**Kick-off: VTOL fixed-wing ducted fan drone**

Our buyer is an integrator that equips survey crews at quarries and building sites. The crews have no runway, but must cover ground that a pure hovering craft can't reach. The integrator also shows the aircraft at customer handovers and trade fairs, so each one comes with a wheeled stand. Plan for 40 a year.

**Flight**
- Payload is 0.5 kg. The mapping camera is 58 x 58 x 48 mm, has a 30 mm lens and takes four M3 screws on a 45 mm square. It looks straight down.
- The crews' packs and chargers are 44.4 V. Hover is rated at 2,300 W for 0.15 hours.
- Transit is at 20 m/s on the wings.
- Take-off mass is at most 14 kg, so that two people can lift it onto the stand.
- It must bear 3 g in flight, and a 2 m/s touchdown on level, hard ground.
- It works in dry weather up to 35 °C, often parked in full sun.

**Handling**
- Span is at most 2.5 m. Broken down, the aircraft's largest piece must lie on a van floor 1.0 m wide and 1.5 m long.
- A gloved hand changes the batteries within a minute, without tools.
- People stand close by at take-off and at shows. No blade may turn outside a surround. One action must cut power to every rotor, at least 250 mm from any rotor opening.

**Stand**
- It shows the aircraft nose up, between 20 and 30 degrees, and rolls and brakes on a hall floor. The aircraft lifts off without tools.

**Cost**
- Aim for 9,000 euros for parts and labour, stand included, with tooling spread over the first two years.

Processes and suppliers are open.

The designer's answer:

## What hover asks for

I budget 9 kg for the aircraft and 6.7 kg for the stand. Adding up the pieces gives about 11.2 kg for the aircraft, an estimate. With payload and leads that is 12 kg, or 118 N, and I use it for the load cases.

| Option | Result |
|---|---|
| Four fixed lift fans, separate cruise fans | No tilting parts; chosen |
| Tilting lift fans | A 310 mm fan turned upright reaches 155 mm above and below its axis, in a 60 mm body, and needs pivots and drives |
| Tail-sitter | Stands tall in wind, and the camera faces the horizon at landing |
| Four 200 mm propellers | Hover power grows by 304/200 to 3.5 kW; 444 Wh is gone in 7.6 minutes |
| Open pusher propeller for cruise | Blades outside a surround |

So there are four 12 x 8 propellers in 310 mm ducts, 436 mm apart lengthwise and 464 mm across. At 11,500 rpm one gives 0.12 x 1.225 x 192² x 0.304⁴ = 46 N. Four give 184 N, 1.56 times the weight. Differences in fan speed steer roll and pitch, and the diagonal pairs' torque steers yaw.

At 27 N a fan needs about 0.55 N m at 8,800 rpm, or 507 W. Four of them at 88% efficiency draw 2.3 kW. The motor is rated at 0.7 N m with a peak of 1.1. Full thrust needs 0.55 x 46/27 = 0.94 N m.

## Holding a motor in an open duct

Each side has one fore-and-aft aluminium tube, 26 x 26 x 1 mm, which carries two motors and is screwed to printed blocks on four cross frames. Its span is 376 mm. Taken as pinned, with 0.33 kg at the middle, it rings at (1/2π)√(48EI/L³m) = 220 Hz. The rotors reach 192 Hz. A 20 mm tube of the same wall would ring at 150 Hz, inside the running range. The price is 11% of the duct's area, 26 x 310 mm.

The blade tips clear the duct by about 3.4 mm. The ducts are open, though, and bystanders can reach in. Both faces of each duct and the cruise fans' intakes and outlets must get finger-proof grilles. Their mesh, their hold on 0.7 mm skins and round the bearers, and their cost in mass, thrust and hover power have to be worked out and measured. Neither they nor the lighter build that hover needs is in the model yet, and the grilles hold up its release.

## Cruise and steering

Two bought 90 mm fans sit under the tail in a printed twin duct. If 60% of the rated 670 W shaft power reaches the jet, each moves 0.33 kg/s and gives 0.33 x (52 - 20) = 11 N at 20 m/s. At a lift-to-drag ratio of 6 the aircraft needs 118/6 = 20 N. The pair's 21 N leaves little over.

The elevons need about 0.3 x 245 Pa x 0.029 m² x 0.084 m = 0.18 N m. The servo is rated at 0.5 N m, and both arms are 16 mm, so the ratio is 1:1.

## Wings that come off for the van

One-piece wings would be 2.2 m wide. Each wing instead slides into a sleeve across the body on a 20 x 1 mm tube. An 8 mm pin sets its incidence and one M5 bolt locks it.

At 3 g, if the open ducts lift nothing, a wing lifts about 98 N, centred 295 mm out, so the root sees 29 N m. That puts 29,000/270 = 107 MPa in the 7075-T6 joiner, which yields near 500. The sleeve, if it carried everything at its bolt hole, would see 29,000/206 = 141 MPa nominal, and 6061-T6 yields at 240 or more. The hole's edge sees up to three times the nominal stress, so its fatigue life has to be worked out. The servo connector at the root floats in foam and carries no load.

## Landing on four springs

A stiff skid that gives 5 mm would turn 24 J into a 9.6 kN peak. Four 10 mm glass-fibre rods give 32 N/mm together. They bend 43 mm and hold the peak to 1.4 kN. Each rod's root sees 344 N x sin 55° x 225 mm / 98 mm³ = 646 MPa, of about 1,000. The cruise intake starts 115 mm over the ground and keeps 72.

Closed printed boxes pass the legs' side load to the main frames and side ribs. Farther in, between wing bolt and bearer, the main frames' window is only 30 mm long, because the landing shear crosses there.

## Skins and frames at forty a year

The cost aim decides the skins. Laminated sandwich skins would be lighter and flatter, but each needs hand lay-up and a cure. Formed ABS takes minutes on a simple former. It needs 3 degrees of draft on the body, and closely spaced ribs and stringers in the wing.

| Pieces | Material | Process |
|---|---|---|
| Body, wing and fin skins; nose liners | ABS | thermoformed; outer skins trimmed and painted |
| Canopy, nose hatch | PC | thermoformed, painted |
| Keels, frames, ribs, decks, spar webs | plywood | laser-cut, sealed or painted |
| Spar caps, stringers | spruce | sawn |
| Fin cores | foam | laser-cut, edges routed |
| Blocks, holders, cruise duct, gear brackets, elevons | PA12 | printed in powder, no mould to pay off |
| Joiners | aluminium 7075-T6 | sawn, turned, drilled |
| Sleeve, bearers | aluminium 6061-T6 | sawn, drilled |
| Trays | aluminium 5052-H32 | laser-cut, folded |
| Stand | mild steel S235 | sawn and folded, welded, powder-coated |

Two keels run between the duct rows. The gap there is 154 mm, and the roundings of the duct edges take about 21 mm from each side. The keels' outer faces are therefore 110 mm apart. They slot down over the main frames, so the frames' lower edges and the keels' upper edges, which pull at landing, stay uncut there.

## Batteries in, power off

Two 5 Ah packs sit side by side in a belly tray. The tray is lifted in and slid 16 mm aft. That hooks it on four pins and plugs in both packs; one captive thumb screw locks it. The packs' plugs lie under a screwed cover, so each aircraft comes with a second tray, loaded beforehand, at extra cost. The model has only one tray so far. The packs lie ahead of the wing joiner and bring the centre of gravity amid the fans.

A loop plug under the nose cuts all six speed controllers. It is 499 - 155 = 344 mm from the nearest duct's bore, and about 320 mm from where the duct's edge rounds into the belly. Avionics and servo supplies branch off ahead of it, so the aircraft can be checked with dead motors.

The controllers are screwed to a second aluminium tray, which is their heat sink. The harness is laid before the shells close and ends in six belly sockets. Every motor can then be changed from outside.

## Nose up on a hall floor

At 24 degrees the tail clears the stand's bars by 16 mm. The ball feet rest in 16 mm holes in two sloping channels. A castor stopped by a cable could throw the aircraft out, backward over its rear feet, so a hook-and-loop strap holds each front leg down. Two slots in the channel keep it from sliding along the leg.

A child on a wing would tip a 3.5 kg stand with a single castor at the tail, for 152 N x 0.33 m / 0.91 m = 55 N at the rear corner of the wing tip is enough. The base is therefore a rectangle with two castors at each end, 1.2 m apart. Even with the wheels swivelled inward it takes 183 N x 0.584 m / 0.513 m = 208 N to tip it. The bars, of 20 x 20 x 2 mm tube, then see an estimated 200 MPa, of the 235 that the steel bears. The wing's sleeve would see 208 N x 652 mm / 206 mm³ = 658 MPa and yield sooner, so the stand's handbook must call for a barrier at shows; the buyer has yet to agree to one. The weight falls at x = 5 - 203 tan 24° = -85, well ahead of the rear feet at -239. The two front castors have brakes.

## Order of assembly

1. Bond the cross frames, keels, ribs and blocks into the lower shell.
2. Lay the harness, add the wing sleeve and decks, and bond on the upper shell.
3. Screw on bearers, landing gear and cruise drive from below, and plug in the motors.
4. Fit the drive tray, then clamp the battery sockets through the battery bay.
5. Fit the avionics, slide on the wings, and fit the propellers after a test without them.
6. Slide in the battery tray, close the hatches, and push in the loop plug last.

## Check against the brief

| Target | Verdict |
|---|---|
| 0.5 kg payload, camera mount | Mount met: four M3 on a 45 mm square, 34 mm opening for the lens; lift to be tested, 1.56 times the weight by calculation |
| 44.4 V | Met: 12 cells x 3.7 V |
| 2,300 W in hover | Missed: about 2.6 kW at the estimated 12 kg; 2.3 kW holds up to 11 kg, both without grilles. Where at least 1 kg can come out has to be worked out; if it can't, will the buyer take 2.6 kW or more? |
| 0.15 h hover | To be tested: uses 78% of 444 Wh at 2.3 kW, 88% at 2.6 kW, and more once grilles are fitted |
| 20 m/s | To be tested with the grilles on; thrust margin is thin. Drag and range have to be worked out first, and the fans must grow if drag tops 21 N |
| 14 kg | About 12 kg estimated; to be weighed |
| 2.5 m span | Met: 2.22 m |
| 1.0 x 1.5 m van floor | Met: body 0.89 x 1.30 m. The welded stand, 1.23 x 1.05 m, doesn't lie flat there |
| 3 g | Joiner and sleeve hold by calculation, fatigue at the bolt hole aside; bonded ribs to be tested |
| 2 m/s touchdown | Legs hold by calculation; brackets, screws and frames to be tested |
| 35 °C, sun | To be tested; ABS skins will ripple a little. How far, and how hot bonds and packs get, has to be worked out |
| People close by, blades inside surrounds | Missed: each blade has its surround, but fingers can reach in; the grilles have to be worked out |
| Power cut 250 mm away | Met: about 320 mm |
| Battery change in a minute | No tools needed with the second tray; time to be tested in gloves |
| Stand | Met: 24 degrees, castors, brakes, feet held only by straps that open by hand |
| 9,000 euros | Not costed; formed skins, laser-cut frames and mould-free prints serve it. Parts, labour and tooling over 80 aircraft must be priced before release |

Weak spots still open:
- The frame windows see an estimated 25 to 29 MPa at touchdown, of the 32 that the plywood bears. That is too close for an estimate: a full sum is due, and shorter windows or thicker frames if it doesn't clear them.
- On soft supports the bearers may ring near 205 Hz, close to the rotors' top speed. The two blades' passing also meets 220 Hz at 6,600 rpm. A tap test comes first; if they ring in use, those speeds must be barred or the tubes stiffened, but not to about 300 Hz, where the blades pass in hover.
- The aircraft has no static margin in pitch, so the autopilot must steady it throughout cruise. The elevons' reserve for that has yet to be calculated.

design.py (build123d, millimetres) builds the pieces and their assembly, and ends with product, the parts list, where each made piece names the folder of its shop programs. Its other words: bodies: what moves as one, the first standing still; joins: how the copies of a body hold; joints: a tree, each at 0 in the pose drawn; flexible: thin and springy; loops: pins that close a linkage; cables: drawn only; order: each copy with the way it comes from, and how far; show: about six seconds of the product at work; in_place: wound, tied or threaded where it sits; yearly: how many are made in a year; spec: the ratings, loads, sizes and flows of such a product; drives: what moves each axis; tools: tool points with their payload; balances: it walks, flies, swims or balances. Part 1 of 3:

FILE: design.py
"""VTOL fixed-wing ducted fan drone on its display stand."""

import functools
import math

from build123d import *

# Aircraft frame: x forward, y left, z up, origin amid the four ducts on the parting of the shells.

PITCH, HEIGHT = 24, 330  # nose up on the stand; origin over the floor, with the tail 16 clear of the bars
SIDES = (1, -1)  # left, right
PLY, SLOT = 3, 3.2  # plywood, and a slot that takes it
M3, M3_HOLE, INSERT_D = 3, 3.4, 4
GLUE, LEAD_IN = 0.15, 0.5  # bond line; chamfer where pieces are slid together

# Centre body
SIDE, BELLY = 445, -26
SKIN, DRAFT, LAP, LAP_GAP = 0.7, 3, 6, 0.2  # both shells come from one batch of sheet; the upper one's drafted skirt starts over the lower with 0.5 a side, and epoxy fills the lap
LIP, HEEL = 21, 20  # edge radii, above and below
FLOOR = BELLY + SKIN
DUCT_X, DUCT_Y, BORE = 218, 232, 310
DUCTS = [(DUCT_X, DUCT_Y), (DUCT_X, -DUCT_Y), (-DUCT_X, -DUCT_Y), (-DUCT_X, DUCT_Y)]
PLAN = [(762, 0, 36), (632, 82, 150), (558, 104, 30), (366, 460, 50), (-492, 460, 50), (-566, 290, 90), (-570, 170, 45), (-470, 0, 25)]  # x, y, corner radius
TAIL_DECK = 200  # half width of the raised deck over the cruise fans
CROWN = [  # x, height at the sides, rise of the spine, width of the spine, rise of the tail deck
    (-600, 22, 0, 70, 8), (-525, 23, 0, 70, 15), (-450, 25, 0, 70, 16), (-375, 28, 4, 70, 2), (-300, 31, 8, 70, 0),
    (-225, 33, 11, 70, 0), (-150, 35, 15, 72, 0), (-75, 36, 16, 78, 0), (0, 36, 16, 82, 0), (75, 36, 16, 78, 0),
    (150, 36, 16, 72, 0), (225, 35, 16, 72, 0), (300, 33, 16, 78, 0), (375, 30, 15, 88, 0), (450, 27, 12, 90, 0),
    (525, 25, 9, 85, 0), (600, 24, 5, 80, 0), (675, 23, 1, 80, 0), (750, 22, 0, 80, 0)]

# Canopy and nose hatch
DOME, SEAM = 0.8, 0.7  # wall; gap to the shell
CANOPY = [(215, 0), (185, 36), (130, 46), (40, 39), (-50, 27), (-122, 15), (-140, 0)]  # x, radius
CANOPY_AXIS = 46
HATCH = [(700, 0, 22), (640, 44, 150), (520, 63, 300), (419, 63, 10)]  # x, y, corner radius
HATCH_TOP = [(405, 52), (500, 59), (600, 48), (705, 26)]  # x, z
HATCH_CAMBER, HATCH_EDGE = -50, 5  # height of the camber's axis; edge radius
HATCH_LIP, HATCH_LIP_Z = (13, 26, 12), 42.5  # a fingertip lifts the hatch by its rear edge
MAGNET_D = 10
CANOPY_MAGNETS, HATCH_MAGNETS = (197, -110), (436, 655)

# Frame
KEEL_Y, KEEL_ENDS = 52, (-338, 610)
MAIN_X, END_X, END_SPAN = 20.5, 412, 300  # inner faces of the main and the end frames
TAIL_X, TAIL_SPAN = -326, 112  # front face of the tail frame, which ties the fan ribs to the keels
FAN_RIB_Y, FAN_RIB_ENDS = 101, (-478, -318)
HALVING, NOSE_HALVING = 6, -6  # keels, fan ribs and frames are slotted into each other at this height; lower at the front frame
DECK_Z, DECK_ENDS, NOSE_DECK_Z = 37, (-150, 225), 14
BLOCK = (12, 24, 7)  # a hard point
MAIN_SCREW, END_SCREW = MAIN_X + PLY + BLOCK[0] / 2, END_X - BLOCK[0] / 2
SLEEVE_D, SLEEVE_WALL, JOINER_D, JOINER_WALL, JOINER_IN = 22, 0.8, 20, 1, 250
LOCK_Y, LOCK_HOLE = 330, 5.5
PIN_X, PIN_D, PLUG_X, PLUG = -300, 8, -110, (16, 8)
COLLAR, COLLAR_DEEP = 4, 8  # the root socket floats in foam, so that the joiner alone carries the wing

# Trays
TRAY, TRAY_HALF, TRAY_TAB, TRAY_PLAY = 1.2, 51, 47, 0.6
DRIVE_SCREWS, TRAY_SCREW_Y = (TAIL_X + BLOCK[0] / 2, -MAIN_SCREW), 40
DRIVE_BAY, DRIVE_FLOOR, DRIVE_FLANGES = [(DRIVE_SCREWS[0] + inset, DRIVE_SCREWS[1] - inset) for inset in (8.5, -9, 13)]  # from x, to x
BATTERY_BAY, BATTERY_FLOOR, BATTERY_FLANGES = (23, 411), (17, 436), (39, 392)
DRIVE_FLANGE, BATTERY_FLANGE, GRIP, GRIP_HALF = 14, 20, 16, 40  # heights of the flanges; the lip that the battery tray is pulled by
TRAY_PINS, TRAY_PIN_Z, TRAY_PIN_D, TRAY_PIN_LENGTH = (147.5, 317.5), -17, 5, 10
SLIDE, LATCH_X = 16, END_X + PLY + BLOCK[0] / 2  # the battery tray is lifted in and slid aft: this hooks it on its pins and plugs it in
PACK, PACK_X, PACK_Y, MAT = (300, 45, 52), 232, 23.5, (300, 94, 1)  # the bay leaves a pack 3 mm in width and 9 in height to swell
STRAPS_X, STRAP_SLOT_Y, STRAP_W, STRAP_T = (120, 345), 42, 20, 1
XT90, XT90_PITCH, XT90_NOSE, XT90_EARS = (21, 10), 11, 10, (27, 3)
SOCKET_X, SOCKET_Z, SOCKET_LENGTH, SOCKET_EARS, PLUG_LENGTH, PLUG_EARS, FLOAT = 45, -14, 21, -16, 16, 10.5, 0.6  # from the plane where the halves meet
SOCKET_BAR, SOCKET_SCREW_Y, SOCKET_SCREW_GRIP = (14, 96, 14), 42.5, 9
SOCKET_BAR_X, SOCKET_BAR_TOP = MAIN_X + PLY + SOCKET_BAR[0] / 2, SOCKET_Z + XT90[1] / 2
HOLDER_X, HOLDER, STOP, GUIDE_Y, GUIDE_HIGH, GUIDE_SCREW_Y = SOCKET_X + PLUG_EARS, 14, 8, 39, 36, 43
HOLDER_TOP, STOP_X, PLUG_COVER = SOCKET_Z + XT90[1] / 2 + FLOAT, BATTERY_FLANGES[1] - STOP / 2, 2
BOARD, BOARD_X, STANDOFF = (128, 94, 1.6), -105, 10
BOARD_Z = BELLY - TRAY + STANDOFF
BOARD_HOLES = [*((x, s * 41) for x in (34, -34) for s in SIDES), (45, 0)]  # the last backs the harness socket
BOARD_PACKS, BOARD_ESC_X, BOARD_ESC_Y = (58, 33), -55, (35, 20, 5, -10, -25, -40)
BOARD_LOOM, BOARD_SERVO, BOARD_HARNESS_X, HEAVY_PITCH = (-32, 0), (34, 26), 27, 14
HEAVY_PLUG, HARNESS_HIGH = (26, 12), 10
ARMING_X, ARMING_DEEP, ARMING_SCREW = 660, 15, 19  # under the tip of the nose, 340 mm from the nearest duct
ESC, ESC_SCREW, ESC_PLUG_X = (58, 28, 12), 22, 14
ESCS = [(-202, 32), (-274, 32), (-202, 0), (-274, 0), (-274, -32), (-202, -32)]
MR60, MR60_PINS, MR60_SOCKET, MR60_PLUG, THREE_PINS = (21, 8), (-6.5, 0, 6.5), 12, 14, (-3.5, 0, 3.5)
SOCKET_BLOCK = (30, 15, 10)
MOTOR_SOCKETS = [*((a * (MAIN_X - SOCKET_BLOCK[1] / 2), s * 188) for a, s in ((1, 1), (1, -1), (-1, -1), (-1, 1))),
                 *((-END_X - PLY - SOCKET_BLOCK[1] / 2, s * 150) for s in SIDES)]  # in the belly: each motor plugs in from outside

# Avionics
AUTOPILOT, AUTOPILOT_X, PAD = (54, 39, 17), 109, 3
GPS_D, GPS_X, RADIO, RADIO_X, LOOM_X, LOOM_Y = 36, 560, (45, 26, 10), -18, -68, -10  # the compass lies far from magnets and motor leads
CAMERA, CAMERA_X, CAMERA_SQUARE, LENS_D = (58, 58, 48), 490, 45, 30
PITOT, PITOT_STUB, PITOT_FLANGE, PITOT_SCREW_Y = (475, -135), 12, 2, 15

# Lift units
BEARER, BEARER_WALL, BEARER_END, ACCESS = 26, 1, 414, 6
BEARER_SCREWS, BEARER_BLOCK = (END_SCREW, MAIN_SCREW, -MAIN_SCREW, -END_SCREW), (30, 22, 2)  # the block's width; height and thickness of its back
TIES, TIE = (165, 110, -110, -165), (3.6, 1)  # they hold the motor leads on the bearer
MOTOR_D, MOTOR_H, MOTOR_STACK, MOTOR_CIRCLE = 56, 33, 14, 25  # base: four M3 on 25
MOTOR_SQUARE = MOTOR_CIRCLE / math.sqrt(2)
MOTOR_HOLES = [(a * MOTOR_SQUARE / 2, b * MOTOR_SQUARE / 2) for a in SIDES for b in SIDES]
PROP_R, PROP_HUB, PROP_SCREWS, PROP_PILOT, PROP_WASHER = 152, 7, 18, 6, 2
BLADE = [(11, 14, 10, 5), (30, 22, 34, 3.6), (60, 34, 28, 3), (100, 31, 18, 2.4), (132, 22, 14, 1.8), (PROP_R, 10, 12, 1.2)]  # radius, chord, angle, thickness
PROP_ANGLES, PROP_HANDS = (-25, 0, 0, -70), (-1, 1, -1, 1)  # -1 turns clockwise, seen from above

# Cruise fans
FAN_D, FAN_BORE, FAN_LENGTH, FAN_HUB = 93, 90, 58, 38  # 90 mm fan unit
FAN_X, FAN_Y, FAN_Z, FAN_SOCKET = -425, 49, -22, 45
INTAKE = [(-345, 92, 64, -61), (-385, 92, 80, -37), (FAN_X, FAN_BORE, FAN_BORE, FAN_Z)]  # x, width, height, centre
DUCT_WALL, DUCT_FLANGE, TAIL_HALF = 1.4, 2, 100
DUCT_SCREWS = [(x, s * 110) for x in (-375, -458) for s in SIDES]
CLAMP_X, CLAMP_Z, CLAMP_W, CLAMP_SLIT = -461, FAN_Z - 54, 11, 2.5

# Wings; heights from the chord plane
WING_Z, TIP = 14, 1097
ROOT_EDGES, TIP_EDGES = (285, -488), (-190, -622)
WING_SKIN, WING_LAND = 0.55, 0.6
AIRFOIL = [(0.012, 0.009), (0.05, 0.018), (0.15, 0.0283), (0.28, 0.0324), (0.4, 0.0315)]  # share of the chord: along, up
FLAT_FROM, FLAT_SLOPE = 0.58, 0.058  # the rear of the section is straight
BEVEL, BEVEL_SLOPE = 3.5, 0.36  # where the skins close at the trailing edge
SPAR_AT = AIRFOIL[-1][0]
RIBS = (SIDE, 590, 727, 910, TIP - PLY)  # inner faces
JOINER_LENGTH = RIBS[2] + PLY + 2 - JOINER_IN
SPAR_CAP, SPAR_BACK, SPAR_TENONS = (8, 3), 4, (24, 12)  # the caps run through; the web is a comb, so that the ribs keep their depth
STRINGER, STRIP_START = (3, 4), 7  # width, depth; how far from the root stringers and caps begin
LONG_STRINGERS, LONG_STRINGER = (0.19, 0.3, 0.49, 0.575, 0.735), 677  # shares of the chord; length
SHORT_STRINGERS, SHORT_STRINGER = (0.655, 0.84), 305
LINER, LINER_DEEP, LINER_ENDS = 0.5, 10, (12, 802)  # it laps both skins behind the leading edge
SWEEP = math.degrees(math.atan((ROOT_EDGES[1] - TIP_EDGES[1]) / (TIP - SIDE)))
PANEL = FLAT_SLOPE / math.cos(math.radians(SWEEP))  # slope square to the hinge
ELEVON, ELEVON_Y, ELEVON_GAP, ELEVON_WALL, THROW = 84, 752, 1.5, 0.9, 25
ELEVON_NOSE = WING_LAND + WING_SKIN + PANEL * ELEVON
COVE = ELEVON_NOSE + ELEVON_GAP
LUGS, HORN_AT, LUG, WIRE_D, WIRE_LENGTH = (30, 175, 320), 116, 2, 2, 348  # along the hinge
ARM, SERVO_U, SERVO, BAY_V, BAY, COVER = 16, 95, (30, 30, 10), 101, (38, 44), 1
BAY_U, BAY_RIM, BAY_WALL = 7, 10, 1.2
COVER_SCREWS = [(BAY_U + a * (BAY[0] + BAY_RIM) / 2, b * (BAY[1] + BAY_RIM) / 2) for a in SIDES for b in SIDES]
SERVO_SCREWS = [(0, -10), (15, -10)]
BALL_D, BALL_W, LINK_LENGTH, ROD_D, ROD_LENGTH = 6, 5, 18, 2.5, 75
FIN = [(-176, 3, 8), (-402, 178, 15), (-642, 169, 6), (-541, 10, 10), (-541, -10, 10), (-467, -56, 40), (-368, -55, 100), (-270, -27, 200)]
FIN_SKIN, FIN_CORE, FIN_EDGE, FIN_SCREWS, FIN_BUSH = 0.45, 8, 3.5, (-290, -440), 12
CORE_EDGE, CORE_CELL, CORE_PITCH, CORE_ROWS = 3, 38, 48, [(-400, 45, 6), (-440, 92, 5), (-490, 138, 5)]  # lightening holes: middle of a row, count
FIN_HALF = FIN_CORE / 2 + FIN_SKIN

# Landing gear
GEAR_Y, GEAR_SCREW_X, GEAR_SCREW_Y, GEAR_FLANGE, GEAR_PAD, GEAR_WEB, GEAR_SOCKET_D = 422, 72, 11, 3, 8, 14, 21
GEAR_BLOCK, GEAR_WALL, GEAR_WELL, GEAR_ESCAPE = (GEAR_SCREW_X + BLOCK[0] / 2 - MAIN_X - PLY, 2 * (SIDE - PLY - GEAR_Y), 28), 1.6, 8, 12
LEG_D, LEG_ANGLE, LEG_ROOT, LEG_SEAT, LEG_SOCKET, LEG_REACH, FOOT_R = 10, 55, (6, -10), 5, 60, 285, 10
LEG_LENGTH = LEG_REACH - LEG_SEAT
FOOT_X = LEG_ROOT[0] + LEG_REACH * math.sin(math.radians(LEG_ANGLE))
FOOT_Z = BELLY + LEG_ROOT[1] - LEG_REACH * math.cos(math.radians(LEG_ANGLE))

# Stand, in the floor's frame
TUBE, TUBE_WALL, POST_D, POST_WALL = 20, 2, 14, 1.5
CASTOR_H, WHEEL_D, TRAIL, STEM_D, STEM_LENGTH, STEM_HOLE = 70, 50, 16, 8, 30, 8.5
REAR_X, REAR_Y, SPREAD = -620, 295, 9  # the bars start here, under the rear cross bar
CROSS_X, CROSS_HALF, CASTOR_Y = 400, 615, 600
BAR_LENGTH = round((CROSS_X - REAR_X) / math.cos(math.radians(SPREAD))) + 20
RAMP, RAMP_HALF, RAMP_FLANGE, RAMP_END, FOOT_SEAT, VENT = 2, 17, 20, round(FOOT_X) + 18, 16, 3
LASH_X, LASH_Y = FOOT_X - 32, 11.5  # slots for the strap over a front leg, just above its ferrule
SOLE = FOOT_Z - math.sqrt(FOOT_R ** 2 - (FOOT_SEAT / 2) ** 2)  # the ramp's floor
POST_X = REAR_X + (GEAR_Y - REAR_Y) / math.tan(math.radians(SPREAD))  # where the bars pass under the ramps
POST_H = HEIGHT + POST_X * math.tan(math.radians(PITCH)) + (SOLE - RAMP) / math.cos(math.radians(PITCH)) - CASTOR_H
VENT_X = POST_X / math.cos(math.radians(PITCH)) + (SOLE - RAMP) * math.tan(math.radians(PITCH))  # along the ramp, over the post
STRUT_Z = CASTOR_H - TUBE / 2  # a strut props each ramp beside the rear foot
STRUT_X = (STRUT_Z - HEIGHT - (SOLE + RAMP_FLANGE / 2) / math.cos(math.radians(PITCH))) / math.tan(math.radians(PITCH))
STRUT_LENGTH = GEAR_Y - RAMP_HALF - REAR_Y - (STRUT_X - REAR_X) * math.tan(math.radians(SPREAD)) - TUBE / 2 / math.cos(math.radians(SPREAD))

UP = (Align.CENTER, Align.CENTER, Align.MIN)
DOWN = (Align.CENTER, Align.CENTER, Align.MAX)
CUT = Mode.SUBTRACT


# ---------------------------------------------------------------- outlines

def rounded(points):
    """A polygon whose corners (x, y, radius) are rounded."""
    with BuildSketch() as sketch:
        Polygon(*[p[:2] for p in points], align=None)
        for x, y, *radius in points:
            if radius:
                fillet(sketch.vertices().sort_by_distance((x, y, 0))[0], radius[0])
    face = sketch.face()
    return face if face.normal_at().Z > 0 else -face


def both_sides(half):
    return half + [(x, -y, *radius) for x, y, *radius in reversed(half) if y]


def window(x0, x1, y0, y1, radius=0):
    """A rectangle between these lines."""
    return rounded([(x, y, radius) if radius else (x, y) for x, y in ((x0, y0), (x1, y0), (x1, y1), (x0, y1))])


def grown(face, by):
    with BuildSketch() as sketch:
        add(face)
        if abs(by) > 1e-6:
            offset(amount=by)
    return sketch.face()


def taper(height):
    return height * math.tan(math.radians(DRAFT))


# ---------------------------------------------------------------- centre body

def crown(sunk):
    """All that lies under the body's upper surface."""
    sections = []
    for x, base, spine, width, deck in CROWN:
        top = [Vector(x, y, base + spine * math.exp(-(y / width) ** 2) + deck / (1 + (y / TAIL_DECK) ** 16) - sunk) for y in range(-480, 481, 24)]
        with BuildLine() as line:
            add(Edge.make_spline(top, parameters=list(range(len(top)))))
            Polyline(top[-1], (x, 480, -40), (x, -480, -40), top[0])
        sections.append(line.wire())
    return Solid.make_loft(sections)


@functools.cache
def hull(way, sunk, inset, past):
    """The body over (1) or under (-1) the parting, with its ducts: sunk at its face, inset at its walls, running past the parting."""
    high = 70 if way > 0 else -BELLY - sunk
    with BuildPart() as part:
        with BuildSketch(Plane.XY.offset(-past)):
            add(grown(rounded(both_sides(PLAN)), taper(past) - inset))
        extrude(amount=past + high, taper=DRAFT)
        with Locations(*[Location((x, y, -past), (0, 0, math.copysign(90, y))) for x, y in DUCTS]):
            Cone(BORE / 2 + inset - taper(past), BORE / 2 + inset + taper(high), past + high, align=UP, mode=CUT)
        if way > 0:
            add(crown(sunk), mode=Mode.INTERSECT)
        face = max((f for f in part.faces() if f.center().Z > 5), key=lambda f: f.area)
        fillet(face.edges(), (LIP if way > 0 else HEEL) - sunk)
    return part.part if way > 0 else part.part.mirror(Plane.XY)


def shell_inside(way):
    return hull(way, SKIN, SKIN if way > 0 else 2 * SKIN + LAP_GAP, LAP + 8)


def station(plane, start=-1000, end=1000):
    """The room between the shells, cut by a plane, in that plane's coordinates; it steps in over the lower shell's rim."""
    with BuildSketch() as sketch:
        for room in (hull(1, SKIN + GLUE, SKIN + GLUE, -0.3), hull(-1, SKIN, 2 * SKIN + LAP_GAP + GLUE, 1)):
            for face in (room & plane * window(start, end, -200, 200)).faces():
                flat = plane.to_local_coords(face)
                add(flat if flat.normal_at().Z > 0 else -flat)
    face = Face(Wire([Edge.make_line(e @ 0, e @ 1) if e.geom_type == GeomType.HYPERBOLA else e for e in sketch.edges()]))  # drafted corners cut as lines
    return face if face.normal_at().Z > 0 else -face


def canopy_profile(grow):
    """Half of the canopy's plan."""
    middle, half = (CANOPY[0][0] + CANOPY[-1][0]) / 2, (CANOPY[0][0] - CANOPY[-1][0]) / 2
    points = [Vector(middle + (x - middle) * (1 + grow / half), r and r + grow) for x, r in CANOPY]
    with BuildSketch() as sketch:
        with BuildLine():
            add(Edge.make_spline(points, [Vector(0, 70), Vector(0, -40)], parameters=[math.acos((x - middle) / half) for x, _ in CANOPY], scale=False))
            Line(points[-1], points[0])
        make_face()
    return sketch.face()


def canopy_plan(grow):
    with BuildSketch() as sketch:
        add(canopy_profile(grow))
        mirror(about=Plane.XZ)
    return sketch.face()


def hatch_plan(grow):
    return grown(rounded(both_sides(HATCH)), grow)


def tail_opening():
    """The cruise fans' outlet in the upper shell."""
    return rounded(both_sides([(-452, 0, 8), (-511, TAIL_HALF, 8), (-560, TAIL_HALF, 8)]))


def belly_openings():
    """The two bays, the cruise duct's recess, the lens and the pitot probe"""
    with BuildSketch() as sketch:
        add([window(*bay, -TRAY_HALF - TRAY_PLAY, TRAY_HALF + TRAY_PLAY, 3.5) for bay in (BATTERY_BAY, DRIVE_BAY)])
        add(window(-560, INTAKE[0][0] + 2, -TAIL_HALF, TAIL_HALF, 8))
        with Locations((CAMERA_X, 0)):
            Circle(LENS_D / 2 + 2)
        with Locations(PITOT):
            Circle(PITOT_STUB / 2 + 0.5)
    return sketch.faces()


def socket_openings():
    """For the motors' sockets and the arming socket"""
    with BuildSketch() as sketch:
        with Locations(*MOTOR_SOCKETS):
            RectangleRounded(MR60[1] + 2, MR60[0] + 2, 2.5)
        with Locations((ARMING_X, 0)):
            RectangleRounded(HEAVY_PLUG[0] + 2, HEAVY_PLUG[1] + 2, 2.5)
    return sketch.faces()


BEARER_POINTS = [(x, s * DUCT_Y + b * MOTOR_SQUARE / 2) for s in SIDES for x in BEARER_SCREWS for b in SIDES]
TRAY_POINTS = [(x, s * TRAY_SCREW_Y) for x in DRIVE_SCREWS for s in SIDES]
GEAR_POINTS = [(a * GEAR_SCREW_X, s * GEAR_Y + b * GEAR_SCREW_Y) for s in SIDES for a in SIDES for b in SIDES]
CAMERA_POINTS = [(CAMERA_X + a * CAMERA_SQUARE / 2, b * CAMERA_SQUARE / 2) for a in SIDES for b in SIDES]
PITOT_POINTS = [(PITOT[0], PITOT[1] + s * PITOT_SCREW_Y) for s in SIDES]
ARMING_POINTS = [(ARMING_X + a * ARMING_SCREW, 0) for a in SIDES]
BELLY_POINTS = [*TRAY_POINTS, *DUCT_SCREWS, (LATCH_X, 0), *PITOT_POINTS]  # each has a hard point
BELLY_HOLES = BELLY_POINTS + BEARER_POINTS + GEAR_POINTS + CAMERA_POINTS + ARMING_POINTS
LOCK_POINTS = [(0, s * LOCK_Y) for s in SIDES]
SOCKET_BAR_POINTS = [(SOCKET_BAR_X, s * SOCKET_SCREW_Y) for s in SIDES]


def make_upper_shell():
    with BuildPart() as part:
        add(hull(1, 0, 0, LAP + 2))
        add(shell_inside(1), mode=CUT)
        with Locations((0, 0, -LAP)):
            Box(2000, 2 * (SIDE - GLUE), 100, align=UP, mode=Mode.INTERSECT)
        with BuildSketch(Plane.XY.offset(-20)):
            add([canopy_plan(SEAM), hatch_plan(SEAM), tail_opening()])
        extrude(amount=100, mode=CUT)
    return part.part


def make_lower_shell():
    with BuildPart() as part:
        add(hull(-1, 0, SKIN + LAP_GAP, 2))
        add(shell_inside(-1), mode=CUT)
        Box(2000, 2 * (SIDE - GLUE), 100, align=DOWN, mode=Mode.INTERSECT)
        with BuildSketch(Plane.XY.offset(-40)):
            add([*belly_openings(), *socket_openings()])
            with Locations(*BELLY_HOLES):
                Circle(M3_HOLE / 2)
            with Locations(*LOCK_POINTS):
                Circle(LOCK_HOLE / 2)
        extrude(amount=50, mode=CUT)
    return part.part


def canopy_body(grow, foot):
    with BuildPart() as part:
        with BuildSketch(Plane.XY.offset(CANOPY_AXIS)):
            add(canopy_profile(grow))
        revolve(axis=Axis((0, 0, CANOPY_AXIS), (1, 0, 0)), revolution_arc=180)
        for height in (CANOPY_AXIS, foot):  # the skirt
            with BuildSketch(Plane.XY.offset(height)):
                add(canopy_plan(grow + taper(CANOPY_AXIS - height)))
        loft(ruled=True)
    return part.part


def make_canopy():
    rim = DECK_Z + PLY + GLUE
    with BuildPart() as part:
        add(canopy_body(0, rim))
        add(canopy_body(-DOME, rim - 1), mode=CUT)
    return part.part


def hatch_body(grow, foot):
    with BuildPart() as camber:
        with BuildSketch(Plane.XZ):
            with BuildLine():
                top = Spline(*[(x, z + grow) for x, z in HATCH_TOP])
                Polyline(top @ 1, (HATCH_TOP[-1][0], HATCH_CAMBER), (HATCH_TOP[0][0], HATCH_CAMBER), top @ 0)
            make_face()
        revolve(axis=Axis((0, 0, HATCH_CAMBER), (1, 0, 0)))
    with BuildPart() as part:
        with BuildSketch(Plane.XY.offset(foot)):
            add(hatch_plan(grow + taper(NOSE_DECK_Z + PLY - foot)))
        extrude(amount=60, taper=DRAFT)
        add(camber.part.rotate(Axis((0, 0, HATCH_CAMBER), (1, 0, 0)), 180), mode=Mode.INTERSECT)
        fillet(part.faces().sort_by(Axis.Z)[-1].edges(), HATCH_EDGE + grow)
    return part.part


def make_nose_hatch():
    rim = NOSE_DECK_Z + PLY + GLUE
    with BuildPart() as part:
        add(hatch_body(0, rim))
        add(hatch_body(-DOME, rim - 1), mode=CUT)
    return part.part


def make_hatch_lip():
    """Its foot lies on the hatch's rear wall, at x = 0"""
    reach, width, high = HATCH_LIP
    with BuildPart() as part:
        with BuildSketch(Plane.XZ):
            add(rounded([(0, 0), (0, 7, 2), (-5, high, 4), (-reach, high, 0.8), (-reach, high - 2, 0.8), (-6, high - 2, 3), (-3, 6, 3), (-3, 0)]))
        extrude(amount=width / 2, both=True)
    return part.part


def make_canopy_base():
    with BuildPart() as part:
        with BuildSketch():
            add(canopy_plan(taper(CANOPY_AXIS - DECK_Z - 2 * PLY) - DOME - GLUE))
            add(rounded(both_sides([(186, 17, 12), (130, 38, 30), (40, 32, 100), (LOOM_X - 16, 14, 8)])), mode=CUT)
            with Locations(*[(x, 0) for x in CANOPY_MAGNETS]):
                Circle(MAGNET_D / 2 + 0.1, mode=CUT)
        extrude(amount=PLY)
    return part.part


def make_hatch_base():
    with BuildPart() as part:
        with BuildSketch():
            add(hatch_plan(-DOME - GLUE - taper(PLY)))
            add(rounded(both_sides([(620, 26, 15), (520, 46, 30), (450, 46, 10)])), mode=CUT)
            with Locations(*[(x, 0) for x in HATCH_MAGNETS]):
                Circle(MAGNET_D / 2 + 0.1, mode=CUT)
        extrude(amount=PLY)
    return part.part


# ---------------------------------------------------------------- frame

def make_keel():
    """It rides on the main frames and the front frame: their lower edges and its upper one, which carry the pull, run through."""
    with BuildPart() as part:
        with BuildSketch():
            add(station(Plane.XZ.offset(-KEEL_Y - PLY)))
            add(window(*KEEL_ENDS, -60, 60), mode=Mode.INTERSECT)
            add(window(END_X + PLY - 0.1, KEEL_ENDS[1] + 1, NOSE_DECK_Z, 60), mode=CUT)
            with Locations((TAIL_X - PLY / 2, HALVING)):
                Rectangle(SLOT, 60, align=(Align.CENTER, Align.MIN), mode=CUT)
            with Locations((-MAIN_X - PLY / 2, HALVING), (MAIN_X + PLY / 2, HALVING), (END_X + PLY / 2, NOSE_HALVING)):
                Rectangle(SLOT, 60, align=(Align.CENTER, Align.MAX), mode=CUT)
            with Locations((0, WING_Z)):
                Circle(SLEEVE_D / 2 + 0.1, mode=CUT)
            with Locations(*[(x, TRAY_PIN_Z) for x in TRAY_PINS]):
                Circle(TRAY_PIN_D / 2 + 0.1, mode=CUT)
            for x0, x1, top in ((-310, -245, 24), (-230, -150, 27), (-135, -50, 33), (42, 75, 30), (88, 140, 30), (155, 225, 30), (240, 310, 29), (325, 395, 26), (435, 510, 4), (525, 595, 4)):
                add(window(x0, x1, -13, top, 8), mode=CUT)
        extrude(amount=PLY)
    return part.part


def keel_slots(low, high, inner=KEEL_Y):
    return [window(y - SLOT / 2, y + SLOT / 2, low, high) for y in (inner + PLY / 2, -inner - PLY / 2)]


def make_main_frame():
    with BuildPart() as part:
        with BuildSketch():
            add(station(Plane.YZ.offset(MAIN_X + PLY / 2)))
            add(window(PLY - SIDE, SIDE - PLY, -60, 60), mode=Mode.INTERSECT)
            add(keel_slots(HALVING, 60), mode=CUT)
            add([window(-KEEL_Y - 0.1, KEEL_Y + 0.1, DECK_Z, 60), window(-42, 42, -20, 7, 4)], mode=CUT)  # the deck's seat; the battery sockets' way
            for s in SIDES:
                for y0, y1 in ((62, 125), (138, 212), (267, 297), (348, 396)):  # the third window is short, for the landing gear's shear crosses it
                    add(window(*sorted((s * y0, s * y1)), -14, 23, 8), mode=CUT)
        extrude(amount=PLY)
    return part.part


def make_front_frame():
    with BuildPart() as part:
        with BuildSketch():
            add(station(Plane.YZ.offset(END_X + PLY)))
            add(window(-END_SPAN, END_SPAN, -60, 60), mode=Mode.INTERSECT)
            add(keel_slots(NOSE_HALVING, 60), mode=CUT)
            add(window(-42, 42, -14, 8, 8), mode=CUT)
            for s in SIDES:
                for y0, y1 in ((62, 135), (148, 212)):
                    add(window(*sorted((s * y0, s * y1)), -14, 17, 8), mode=CUT)
        extrude(amount=PLY)
    return part.part


def make_rear_frame():
    with BuildPart() as part:
        with BuildSketch():
            add(station(Plane.YZ.offset(-END_X)).moved(Location((0, -GLUE))))
            add(window(PLY - SIDE, SIDE - PLY, FLOOR, 60), mode=Mode.INTERSECT)
            add(window(-TAIL_HALF, TAIL_HALF, -90, FAN_Z + 48, 40), mode=CUT)  # arch over the cruise duct
            add(window(-FAN_RIB_Y - SLOT + 0.1, FAN_RIB_Y + SLOT - 0.1, -40, HALVING), mode=CUT)  # it sits in the fan ribs' slots
            for s in SIDES:
                for y0, y1 in ((122, 205), (255, 335), (348, 428)):
                    add(window(*sorted((s * y0, s * y1)), -15, 15, 8), mode=CUT)
        extrude(amount=PLY)
    return part.part


def make_tail_frame():
    with BuildPart() as part:
        with BuildSketch():
            add(station(Plane.YZ.offset(TAIL_X - PLY), -TAIL_SPAN, TAIL_SPAN))
            add(station(Plane.YZ.offset(TAIL_X), -TAIL_SPAN - 1, TAIL_SPAN + 1), mode=Mode.INTERSECT)
            add([*keel_slots(-40, HALVING), *keel_slots(-40, HALVING, FAN_RIB_Y), window(-42, 42, -12, 22, 8), window(66, 90, -12, 16, 8), window(-90, -66, -12, 16, 8)], mode=CUT)
        extrude(amount=PLY)
    return part.part


def make_fan_rib():
    """It edges the belly's recess, and takes the cruise drive's hard points to the tail frame and the rear frame."""
    with BuildPart() as part:
        with BuildSketch():
            add(station(Plane.XZ.offset(-FAN_RIB_Y - PLY), *FAN_RIB_ENDS))
            with Locations((TAIL_X - PLY / 2, HALVING), (-END_X - PLY / 2, HALVING)):
                Rectangle(SLOT, 60, align=(Align.CENTER, Align.MIN), mode=CUT)
            add([window(-400, -345, -10, 18, 8), window(-466, -428, -10, 24, 8)], mode=CUT)
        extrude(amount=PLY)
    return part.part


def root_holes(height, joiner, collar=0):
    """Joiner, incidence pin and servo plug, alike in the side rib and the root rib."""
    with BuildSketch() as sketch:
        with Locations((0, height)):
            Circle(joiner / 2 + 0.1)
        with Locations((PIN_X, height)):
            Circle(PIN_D / 2 + 0.1)
        with Locations((PLUG_X, height)):
            Rectangle(*[size + 2 * (collar + GLUE) for size in PLUG])
    return sketch.faces()


def make_side_rib():
    with BuildPart() as part:
        with BuildSketch():
            add(station(Plane.XZ.offset(-SIDE)))
            add(root_holes(WING_Z, SLEEVE_D, COLLAR), mode=CUT)
            for x0, x1 in ((-255, -135), (85, 215)):  # these lie behind the wing root
                add(window(x0, x1, 2, 25, 10), mode=CUT)
        extrude(amount=PLY)
    return part.part


def doubler(length, height, pin):
    with BuildPart() as part:
        with BuildSketch():
            RectangleRounded(length, height, 3)
            Circle(pin / 2 + 0.1, mode=CUT)
        extrude(amount=PLY)
    return part.part


def make_pin_doubler():
    return doubler(32, 17, PIN_D)


def make_keel_doubler():
    return doubler(24, 16, TRAY_PIN_D)


def surround(outside, inside, height):
    """A rectangular collar that a socket is bonded into."""
    with BuildPart() as part:
        with BuildSketch():
            Rectangle(*outside)
            Rectangle(*[size + 2 * GLUE for size in inside], mode=CUT)
        extrude(amount=height)
    return part.part


def make_socket_collar():
    return surround([size + 2 * COLLAR for size in PLUG], PLUG, COLLAR_DEEP)


def make_socket_block():
    return surround(SOCKET_BLOCK[:2], MR60, SOCKET_BLOCK[2])


def make_avionics_deck():
    with BuildPart() as part:
        with BuildSketch():
            add(window(*DECK_ENDS, -KEEL_Y, KEEL_Y))
            for lines in ((10, 76, -40, 40), (142, 184, -40, 40), (-138, -2, 22, 42), (-138, -2, -42, -22)):
                add(window(*lines, 6), mode=CUT)
            with Locations((LOOM_X, LOOM_Y)):
                SlotOverall(24, 12, mode=CUT)
            with Locations(*[(x, 0) for x in CANOPY_MAGNETS]):
                Circle(MAGNET_D / 2 + 0.1, mode=CUT)
        extrude(amount=PLY)
    return part.part


def make_nose_deck():
    with BuildPart() as part:
        with BuildSketch():
            add(rounded(both_sides([(690, 22, 10), (620, 60, 30), (520, 68, 30), (END_X + PLY, 68)])))
            add([window(CAMERA_X - 40, CAMERA_X + 40, -45, 45, 10), window(586, 640, -30, 30, 10)], mode=CUT)
            with Locations(*[(x, 0) for x in HATCH_MAGNETS]):
                Circle(MAGNET_D / 2 + 0.1, mode=CUT)
        extrude(amount=PLY)
    return part.part


def make_payload_plate():
    with BuildPart() as part:
        with BuildSketch():
            Rectangle(CAMERA[0] + 10, 2 * KEEL_Y)
            Circle(LENS_D / 2 + 2, mode=CUT)
            with GridLocations(CAMERA_SQUARE, CAMERA_SQUARE, 2, 2):
                Circle(M3_HOLE / 2, mode=CUT)
        extrude(amount=PLY)
    return part.part


def make_arming_plate():
    """It takes the push and pull on the arming socket to the keels."""
    with BuildPart() as part:
        with BuildSketch():
            add(rounded(both_sides([(ARMING_X + 28, 14, 4), (KEEL_ENDS[1], KEEL_Y), (KEEL_ENDS[1] - 16, KEEL_Y)])))
            add(window(KEEL_ENDS[1] - 4, ARMING_X - 30, -26, 26, 6), mode=CUT)
            with Locations((ARMING_X, 0)):
                Rectangle(*[size + 0.4 for size in HEAVY_PLUG], mode=CUT)
            with Locations(*ARMING_POINTS):
                Circle(M3_HOLE / 2, mode=CUT)
        extrude(amount=PLY)
    return part.part


def make_hard_point():
    """The insert goes in from the far side, so that the screw draws it against a shoulder."""
    with BuildPart() as part:
        Box(*BLOCK, align=UP)
        with Locations((0, 0, BLOCK[2])):
            CounterBoreHole(M3_HOLE / 2, INSERT_D / 2, 6)
    return part.part


def make_bearer_block():
    """A hard point for two screws; its back, toward -X, is bonded to a frame."""
    width, high, back = BEARER_BLOCK
    with BuildPart() as part:
        Box(BLOCK[0], width, BLOCK[2], align=UP)
        with Locations(((back - BLOCK[0]) / 2, 0)):
            Box(back, width, high, align=UP)
        with Locations((0, 0, BLOCK[2])), GridLocations(1, MOTOR_SQUARE, 1, 2):
            CounterBoreHole(M3_HOLE / 2, INSERT_D / 2, 6)
    return part.part


def make_lock_block():
    centre = WING_Z - FLOOR
    with BuildPart() as part:
        with BuildSketch(Plane.XZ):
            add(window(-MAIN_X, MAIN_X, 0, centre + 16))
            with Locations((0, centre)):
                Circle(SLEEVE_D / 2 + GLUE, mode=CUT)
            add([window(7, MAIN_X - 3, 3, centre - 13, 3), window(3 - MAIN_X, -7, 3, centre - 13, 3)], mode=CUT)
        extrude(amount=7, both=True)
        chamfer([edge for edge in part.edges().filter_by(GeomType.CIRCLE) if edge.radius > SLEEVE_D / 2], LEAD_IN)
        Cylinder(LOCK_HOLE / 2, centre, align=UP, mode=CUT)
        Cylinder(3, 8, align=UP, mode=CUT)
    return part.part


def dowel(d, length):
    """ISO 2338."""
    with BuildPart() as part:
        Cylinder(d / 2, length, align=UP)
        chamfer(part.edges().filter_by(GeomType.CIRCLE), d / 10)
    return part.part


def round_tube(d, wall, length, holes=()):
    """Along Y from 0, with holes for the wing bolts in its lower wall."""
    with BuildPart() as part:
        with BuildSketch(Plane.XZ):
            Circle(d / 2)
            Circle(d / 2 - wall, mode=CUT)
        extrude(amount=-length)
        for y in holes:
            with Locations((0, y, 0)):
                Cylinder(LOCK_HOLE / 2, d, align=DOWN, mode=CUT)
    return part.part


def make_joiner_sleeve():
    return round_tube(SLEEVE_D, SLEEVE_WALL, 2 * SIDE, (SIDE - LOCK_Y, SIDE + LOCK_Y))


def make_joiner():
    with BuildPart() as part:
        add(round_tube(JOINER_D, JOINER_WALL, JOINER_LENGTH, (LOCK_Y - JOINER_IN,)))
        chamfer(part.faces().sort_by(Axis.Y)[0].outer_wire().edges(), LEAD_IN)
    return part.part


# ---------------------------------------------------------------- trays

def channel_section(half, flange, sheet):
    """A channel bent at a radius of one thickness; its outside stands on y = 0."""
    with BuildSketch() as sketch:
        add(rounded([(-half, flange), (-half, 0, 2 * sheet), (half, 0, 2 * sheet), (half, flange)]))
        add(rounded([(sheet - half, flange), (sheet - half, sheet, sheet), (half - sheet, sheet, sheet), (half - sheet, flange)]), mode=CUT)
    return sketch.face()


def tray_floor(ends, flanges, holes):
    with BuildSketch() as sketch:
        add(window(*ends, -TRAY_TAB, TRAY_TAB, 5))
        add(window(*flanges, 2 * TRAY - TRAY_HALF, TRAY_HALF - 2 * TRAY))
        add(holes, mode=CUT)
    return sketch.face()


GUIDE_POINTS = [(x, s * GUIDE_SCREW_Y) for x in (HOLDER_X, STOP_X) for s in SIDES]


def battery_floor():
    """With holes for the end blocks and the thumb screw, slots for the straps, and vents behind the packs."""
    with BuildSketch() as holes:
        with Locations(*GUIDE_POINTS):
            Circle(M3_HOLE / 2)
        with Locations((LATCH_X, 0)):
            Circle(M3 / 2 + TRAY_PLAY)
        with Locations(*[(x, s * STRAP_SLOT_Y) for x in STRAPS_X for s in SIDES]):
            SlotOverall(STRAP_W + 3, 2.2)
        with Locations((73, 0)), GridLocations(1, 9, 1, 8):
            SlotOverall(14, 4)
    return tray_floor(BATTERY_FLOOR, BATTERY_FLANGES, holes.faces())


def hook_slots():
    """In the battery tray's flanges, from their upper edge: a wide mouth, then a ramp that draws the tray up as it slides aft."""
    axis, r, top = TRAY_PIN_Z - BELLY + TRAY, TRAY_PIN_D / 2, BATTERY_FLANGE + 1
    low, high = axis - r - 0.6, axis + r + 0.05
    return [rounded([(x - SLIDE - 9, top), (x - SLIDE - 3.5, high), (x - SLIDE - 3.5, low, 2), (x + 4, low, 2), (x + 4, high, 2), (x - 3, high),
                     (x - SLIDE + 3.5, high + 1.5, 1), (x - SLIDE + 6, top)]) for x in TRAY_PINS]


ESC_POINTS = [(x + a * ESC_SCREW, y) for x, y in ESCS for a in SIDES]
STANDOFF_POINTS = [(BOARD_X + x, y) for x, y in BOARD_HOLES]


def drive_floor():
    """With holes for its own and the controllers' screws and the self-clinching standoffs, and vents under the board."""
    with BuildSketch() as holes:
        with Locations(*TRAY_POINTS):
            Circle(M3_HOLE / 2 + 0.2)
        with Locations(*ESC_POINTS):
            Circle(M3_HOLE / 2)
        with Locations(*STANDOFF_POINTS):
            Circle(2.1)
        with Locations((BOARD_X - 10, 0)), GridLocations(44, 9, 2, 7):
            SlotOverall(38, 4)
    return tray_floor(DRIVE_FLOOR, DRIVE_FLANGES, holes.faces())


def tray(floor, flanges, high):
    with BuildPart() as part:
        with BuildSketch(Plane.YZ.offset(flanges[0])):
            add(channel_section(TRAY_HALF, high, TRAY))
            Rectangle(2 * (TRAY_HALF - 2 * TRAY), 4 * TRAY, mode=CUT)
        extrude(amount=flanges[1] - flanges[0], dir=(1, 0, 0))
        with BuildSketch():
            add(floor)
        extrude(amount=TRAY)
    return part.part


def make_battery_tray():
    front = BATTERY_FLOOR[1]
    with BuildPart() as part:
        add(tray(battery_floor(), BATTERY_FLANGES, BATTERY_FLANGE))
        with BuildSketch(Plane.XZ):
            add(hook_slots())
        extrude(amount=TRAY_HALF, both=True, mode=CUT)
        with BuildSketch(Plane.XZ):  # the grip, folded down
            with Locations((front, -TRAY)):
                Circle(2 * TRAY)
                Circle(TRAY, mode=CUT)
                Rectangle(2 * TRAY, 2 * TRAY, align=Align.MIN, mode=Mode.INTERSECT)
            add(window(front + TRAY, front + 2 * TRAY, TRAY - GRIP, -TRAY))
        extrude(amount=GRIP_HALF, both=True)
    return part.part


def make_drive_tray():
    return tray(drive_floor(), DRIVE_FLANGES, DRIVE_FLANGE)


def make_mat():
    """It lies under the whole of both packs, and is notched for the straps."""
    with BuildPart() as part:
        with BuildSketch():
            RectangleRounded(*MAT[:2], 1)
            add([window(x - STRAP_W / 2, x + STRAP_W / 2, *sorted((s * (STRAP_SLOT_Y - STRAP_T), s * MAT[1]))) for x in STRAPS_X for s in SIDES], mode=CUT)
        extrude(amount=MAT[2])
    return part.part


def end_block(length, high):
    """Across the battery tray's floor; its two horns overhang the flanges and lead them into the bay."""
    inside, flange = TRAY_HALF - TRAY - 0.3, BATTERY_FLANGE - TRAY + 0.3
    with BuildPart() as part:
        with BuildSketch(Plane.YZ):
            half = [(inside - 2, 0), (inside, 2), (inside, flange), (TRAY_HALF, flange), (TRAY_HALF, flange + 2), (TRAY_HALF - 7, GUIDE_HIGH), (TRAY_HALF - 9, GUIDE_HIGH),
                    (GUIDE_Y, flange + 2), (GUIDE_Y, high)]
            add(rounded(half + [(-y, z) for y, z in reversed(half)]))
        extrude(amount=length / 2, both=True)
        with Locations(Rotation(180, 0, 0)), GridLocations(1, 2 * GUIDE_SCREW_Y, 1, 2):
            CounterBoreHole(M3_HOLE / 2, INSERT_D / 2, 6, 11)
    return part.part


def make_pack_stop():
    return end_block(STOP, 8)


def xt90_pockets(ears, play):
    """In plan: room for two connectors along X, with their ears at x = ears."""
    with BuildSketch() as sketch:
        with Locations((ears, PACK_Y), (ears, -PACK_Y)):
            Rectangle(2 * SOCKET_LENGTH, XT90[0] + 2 * play)
            Rectangle(XT90_EARS[1] + 0.4, XT90_EARS[0] + 2 * play)
    return sketch.faces()


def make_plug_holder():
    """The packs' plugs float in it and find their sockets; its two arms are the packs' rear stop."""
    high = HOLDER_TOP - BELLY
    with BuildPart() as part:
        add(end_block(HOLDER, high))
        with BuildSketch():
            add([window(HOLDER / 2, PACK_X - PACK[0] / 2 - 2 - HOLDER_X, *sorted((s * GUIDE_Y, s * (GUIDE_Y + 5)))) for s in SIDES])
        extrude(amount=high)
        with BuildSketch(Plane.XY.offset(high)):
            add(xt90_pockets(0, FLOAT))
        extrude(amount=-XT90[1] - 2 * FLOAT, mode=CUT)
        with Locations((0, 0, high)):
            CounterBoreHole(M3_HOLE / 2, INSERT_D / 2, 6)
    return part.part


def make_plug_cover():
    with BuildPart() as part:
        add(case((HOLDER, 2 * GUIDE_Y - 0.6, PLUG_COVER), 1))
        Hole(M3_HOLE / 2)
    return part.part


def make_socket_seat():
    """Bonded to the main frame and the keels, over the battery sockets."""
    with BuildPart() as part:
        Box(SOCKET_BAR[0], 2 * KEEL_Y, 24, align=UP)
        for height, width in ((BLOCK[2], 2 * KEEL_Y - 8), (5, 2 * SOCKET_SCREW_Y - 10)):
            with Locations((0, 0, height)):
                Box(SOCKET_BAR[0], width, 24, align=UP, mode=CUT)
        with Locations((0, 0, BLOCK[2])), GridLocations(1, 2 * SOCKET_SCREW_Y, 1, 2):
            CounterBoreHole(M3_HOLE / 2, INSERT_D / 2, 6)
    return part.part


def make_socket_bar():
    """It clamps the sockets on the board's pigtails under their seat, once the drive tray is home."""
    with BuildPart() as part:
        add(case(SOCKET_BAR, 2).moved(Location((0, 0, -SOCKET_BAR[2]))))
        with BuildSketch():
            add(xt90_pockets(SOCKET_X + SOCKET_EARS - SOCKET_BAR_X, 0.2))
        extrude(amount=-XT90[1], mode=CUT)
        with Locations(Location((0, 0, -SOCKET_BAR[2]), (180, 0, 0))), GridLocations(1, 2 * SOCKET_SCREW_Y, 1, 2):
            CounterBoreHole(M3_HOLE / 2, 3.2, SOCKET_BAR[2] - SOCKET_SCREW_GRIP)
    return part.part


def make_power_board():
    with BuildPart() as part:
        with BuildSketch():
            RectangleRounded(*BOARD[:2], 3)
            with Locations(*BOARD_HOLES):
                Circle(1.6, mode=CUT)
            with Locations((BOARD_HARNESS_X, 0)), GridLocations(HEAVY_PITCH, 1, 2, 1):
                Circle(2.2, mode=CUT)  # the harness socket's pins
            with Locations(*[(BOARD_PACKS[0], s * BOARD_PACKS[1]) for s in SIDES]), GridLocations(1, HEAVY_PITCH, 1, 2):
                Circle(2.2, mode=CUT)  # the packs' pigtails
        extrude(amount=BOARD[2])
    return part.part


# ---------------------------------------------------------------- lift units

def box_tube(size, wall, radius=0):
    with BuildSketch() as sketch:
        add(window(-size / 2, size / 2, -size / 2, size / 2, radius))
        Rectangle(size - 2 * wall, size - 2 * wall, mode=CUT)
    return sketch.face()


BEARER_HOLES = [(x, s * MOTOR_SQUARE / 2) for x in BEARER_SCREWS for s in SIDES] + [(a * DUCT_X + x, y) for a in SIDES for x, y in MOTOR_HOLES]


def make_bearer():
    """The screws' heads bear inside its upper wall, next to the side walls, and go in through the lower one."""
    with BuildPart() as part:
        with BuildSketch(Plane.YZ):
            add(box_tube(BEARER, BEARER_WALL))
        extrude(amount=BEARER_END, both=True)
        with Locations(*BEARER_HOLES):
            Cylinder(M3_HOLE / 2, BEARER, align=UP, mode=CUT)
            Cylinder(ACCESS / 2, BEARER, align=DOWN, mode=CUT)
    return part.part


def make_cable_tie():
    """Round the bearer and the lead that lies on it"""
    half = BEARER / 2
    inside = rounded([(half, -half), (half, half), (3.5, half + 2.8), (-3.5, half + 2.8), (-half, half), (-half, -half)])
    with BuildPart() as part:
        with BuildSketch(Plane.YZ):
            add([grown(inside, TIE[1]), window(-2.5, 2.5, -half - 4, -half)])
            add(inside, mode=CUT)
        extrude(amount=TIE[0] / 2, both=True)
    return part.part


STACK_TOP = 9 + MOTOR_STACK


def make_lift_motor_stator():
    with BuildPart() as part:
        Cylinder(22, 7, align=UP)
        Box(26, 12, 6, align=(Align.MIN, Align.CENTER, Align.MIN))  # lead boot
        Cylinder(9, STACK_TOP, align=UP)
        with Locations((0, 0, STACK_TOP)):
            Cylinder(24, MOTOR_STACK, align=DOWN)
        Hole(PROP_PILOT / 2 + 0.02)
        with Locations(*MOTOR_HOLES):
            Cylinder(M3 / 2, 8, align=UP, mode=CUT)
    return part.part


def make_lift_motor_bell():
    with BuildPart() as part:
        with BuildSketch(Plane.XZ):
            Polygon((0, 1), (3, 1), (3, STACK_TOP + 0.1), (7, STACK_TOP + 0.1), (7, STACK_TOP + 1), (24.5, STACK_TOP + 1), (24.5, 7.5), (MOTOR_D / 2, 7.5), (MOTOR_D / 2, STACK_TOP + 4), (14, MOTOR_H),
                    (PROP_PILOT / 2, MOTOR_H), (PROP_PILOT / 2, MOTOR_H + 5.5), (PROP_PILOT / 2 - 0.5, MOTOR_H + 6), (0, MOTOR_H + 6), align=None)
        revolve(axis=Axis.Z)
        with Locations((0, 0, STACK_TOP)):
            with PolarLocations(19.5, 6, 30):
                Cylinder(4, 12, align=UP, mode=CUT)  # cooling
            with PolarLocations(PROP_SCREWS / 2, 2):
                Cylinder(M3 / 2, 12, align=UP, mode=CUT)
    return part.part


def blade(rows, height):
    """A twisted blade along X; its leading edge, the higher one, lies toward +Y."""
    with BuildPart() as part:
        for radius, chord, angle, thick in rows:
            with BuildSketch(Plane.YZ.offset(radius)):
                with Locations((0, height)):
                    Ellipse(chord / 2, thick / 2, rotation=angle)
        loft()
    return part.part


def make_propeller_ccw():
    with BuildPart() as part:
        Cylinder(14, PROP_HUB, align=UP)
        with PolarLocations(0, 2):
            add(blade(BLADE, PROP_HUB / 2))
        with Locations((0, 0, PROP_HUB), (0, 0, -PROP_HUB)):
            Cylinder(14, PROP_HUB, align=UP, mode=CUT)  # the hub's faces
        Hole(PROP_PILOT / 2 + 0.03)
        with PolarLocations(PROP_SCREWS / 2, 2):
            Hole(M3_HOLE / 2)
    return part.part


def make_propeller_cw():
    with BuildPart() as part:
        add(make_propeller_ccw())
        mirror(about=Plane.XZ, mode=Mode.REPLACE)
    return part.part


def make_hub_washer():
    with BuildPart() as part:
        Cylinder(13.5, PROP_WASHER, align=UP)
        Hole(PROP_PILOT / 2 + 0.2)
        with PolarLocations(PROP_SCREWS / 2, 2):
            Hole(M3_HOLE / 2)
    return part.part


# ---------------------------------------------------------------- cruise drive

def intake(wall, y):
    with BuildPart() as part:
        for x, width, height, centre in INTAKE:
            with BuildSketch(Plane.YZ.offset(x)):
                with Locations((y, centre)):
                    Ellipse(width / 2 + wall, height / 2 + wall)
        loft()
    return part.part

def make_cruise_duct():
    """Twin intakes on a flange; each ends in a slit socket that clamps a fan against a shoulder."""
    back, seat = FAN_X - FAN_SOCKET, FAN_D / 2 + 0.2
    with BuildPart() as part:
        with BuildSketch(Plane.XY.offset(BELLY)):
            add(window(back, INTAKE[0][0] + 6, -119, 119, 10))
        extrude(amount=-DUCT_FLANGE)
        for s in SIDES:
            add(intake(DUCT_WALL, s * FAN_Y))
            with Locations(Plane.YZ.offset(back).location * Location((s * FAN_Y, FAN_Z))):
                Cylinder(seat + 1.7, FAN_SOCKET + 1.5, align=UP)
            with Locations((CLAMP_X, s * FAN_Y, CLAMP_Z + 2)):
                Box(14, CLAMP_W, 14)
        for s in SIDES:
            add(intake(0, s * FAN_Y), mode=CUT)
            with Locations(Plane.YZ.offset(back).location * Location((s * FAN_Y, FAN_Z))):
                Cylinder(seat, FAN_SOCKET, align=UP, mode=CUT)
                Cone(seat + LEAD_IN, seat, LEAD_IN, align=UP, mode=CUT)
            with Locations((back, s * FAN_Y, FAN_Z)):
                Box(2 * (FAN_SOCKET - 2), CLAMP_SLIT, 70, align=DOWN, mode=CUT)
            with Locations(Location((CLAMP_X, s * FAN_Y, CLAMP_Z), (90, 0, 0))):
                Cylinder(M3_HOLE / 2, CLAMP_W, mode=CUT)
        with Locations(*[(x, y, BELLY) for x, y in DUCT_SCREWS]):
            Hole(M3_HOLE / 2 + 0.1, DUCT_FLANGE)
    return part.part


def make_cruise_fan_housing():
    """Shroud, vanes and motor; the air goes toward -Z."""
    with BuildPart() as part:
        Cylinder(FAN_D / 2, FAN_LENGTH, align=DOWN)
        Hole(FAN_BORE / 2)
        with BuildSketch(Plane.XZ):
            add(rounded([(0, -26), (FAN_HUB / 2, -26), (FAN_HUB / 2, -80, 15), (6, -100, 4), (0, -100)]))
        revolve(axis=Axis.Z)
        with Locations((0, 0, -32)), PolarLocations(32, 3, 90):
            Box(27.5, 2, 24, align=DOWN)
        Cylinder(2.52, 55, align=DOWN, mode=CUT)
    return part.part


def make_cruise_fan_rotor():
    with BuildPart() as part:
        with BuildSketch(Plane.XZ):
            with BuildLine():
                Polyline((FAN_HUB / 2, -7), (FAN_HUB / 2, -25), (5, -25), (5, -25.9), (2.5, -25.9), (2.5, -54), (0, -54), (0, 14))
                RadiusArc((0, 14), (FAN_HUB / 2, -7), 26)
            make_face()
        revolve(axis=Axis.Z)
        with PolarLocations(0, 12):
            add(blade([(16.5, 15, 62, 1.8), (FAN_BORE / 2 - 1.5, 18, 38, 1.1)], -16))
    return part.part


# ---------------------------------------------------------------- wings

def edges_at(y):
    """Leading and trailing edge."""
    share = (y - SIDE) / (TIP - SIDE)
    return [a + share * (b - a) for a, b in zip(ROOT_EDGES, TIP_EDGES)]


def half_section(y, grow, past):
    """The upper half of the room in the wing at y, grown by a wall."""
    lead, trail = edges_at(y)
    chord = lead - trail
    points = [(lead - along * chord + grow * max(0, 1 - 25 * along), WING_LAND + up * chord + grow) for along, up in AIRFOIL]
    flat = (lead - FLAT_FROM * chord, WING_LAND + FLAT_SLOPE * (1 - FLAT_FROM) * chord + grow)
    nose, knee = (lead + 1.2 * grow, WING_LAND), (trail + BEVEL, WING_LAND + FLAT_SLOPE * BEVEL + grow)
    steps = [math.sqrt(along) for along in (0, *(a for a, _ in AIRFOIL), FLAT_FROM)]
    ways = [Vector(0, 0.082 * chord + 8 * grow), Vector(-1, -FLAT_SLOPE) * 2 * chord * steps[-1]]
    with BuildSketch() as sketch:
        with BuildLine():
            add(Edge.make_spline([Vector(p) for p in (nose, *points, flat)], ways, parameters=steps, scale=False))
            Polyline(flat, knee, (knee[0] - (knee[1] + past) / BEVEL_SLOPE, -past), (nose[0], -past), nose)
        make_face()
    return sketch.face()


def half_wing(grow, past, beyond):
    with BuildPart() as part:
        for y in (SIDE - beyond, TIP + beyond):
            with BuildSketch(Plane.XZ.offset(-y)):
                add(half_section(y, grow, past))
        loft(ruled=True)
    return Solid(Shell([Face(face.outer_wire()) if face.is_planar else face for face in part.faces()])).fix()  # flat panels as true planes


def hinge_frame(side):
    """On the elevon's axis at its inner end, from the chord plane: X forward, square to the hinge."""
    return Location((edges_at(ELEVON_Y)[1] + ELEVON / math.cos(math.radians(SWEEP)), side * ELEVON_Y, 0), (0, 0, side * SWEEP))


def bay_frame(side):
    """On the lower skin's outside, under the servo's shaft."""
    return hinge_frame(side) * Location((SERVO_U, side * BAY_V, -ELEVON_NOSE - PANEL * SERVO_U), (0, math.degrees(math.atan(PANEL)), 0))


def skin_openings(side, up):
    """In plan: the elevon's cut-out and, below, the servo bay."""
    faces = [window(-ELEVON - 15, COVE, *sorted((-side * ELEVON_GAP, side * 390)), 2.5).moved(hinge_frame(side))]
    if up < 0:
        x, y, _ = (bay_frame(side) * Location((BAY_U, 0, 0))).position
        faces.append(window(-BAY[0] / 2, BAY[0] / 2, -BAY[1] / 2, BAY[1] / 2, 2.5).moved(Location((x, y, 0), (0, 0, side * SWEEP))))
    return faces


def cover_points(side):
    return [tuple((bay_frame(side) * Location(p)).position)[:2] for p in COVER_SCREWS]


def handed(shape, side, up):
    shape = shape if side > 0 else shape.mirror(Plane.XZ)
    return shape if up > 0 else shape.mirror(Plane.XY)


def wing_skin(side, up):
    with BuildPart() as part:
        add(handed(half_wing(WING_SKIN, -GLUE / 2, -0.3), side, up))
        add(handed(half_wing(0, 5, 5), side, up), mode=CUT)
        with BuildSketch(Plane.XY.offset(-40)):
            add(skin_openings(side, up))
            if up < 0:
                with Locations(*cover_points(side)):
                    Circle(M3_HOLE / 2 + 0.1)
        extrude(amount=80, mode=CUT)
    return part.part


def make_left_wing_upper_skin():
    return wing_skin(1, 1)


def make_left_wing_lower_skin():
    return wing_skin(1, -1)


def make_right_wing_upper_skin():
    return wing_skin(-1, 1)


def make_right_wing_lower_skin():
    return wing_skin(-1, -1)


def spar_x(y):
    lead, trail = edges_at(y)
    return lead - SPAR_AT * (lead - trail)


def cove_x(y):
    """The rear spar's back."""
    return edges_at(y)[1] + (ELEVON + COVE) / math.cos(math.radians(SWEEP))


LEAD_SWEEP = math.degrees(math.atan((ROOT_EDGES[0] - TIP_EDGES[0]) / (TIP - SIDE)))
SPAR_SWEEP = math.degrees(math.atan((spar_x(SIDE) - spar_x(TIP)) / (TIP - SIDE)))
SPAR_SLOT = PLY / math.cos(math.radians(SPAR_SWEEP)) + PLY * math.tan(math.radians(SPAR_SWEEP)) + 0.2  # spar and rib cross at a slant


@functools.cache
def skin_point(y, share):
    """Inside the upper skin, at this share of the chord."""
    lead, trail = edges_at(y)
    x = lead - share * (lead - trail)
    return Vector(x, y, (half_section(y, 0, 0) & Edge.make_line((x, 0), (x, 40))).length)
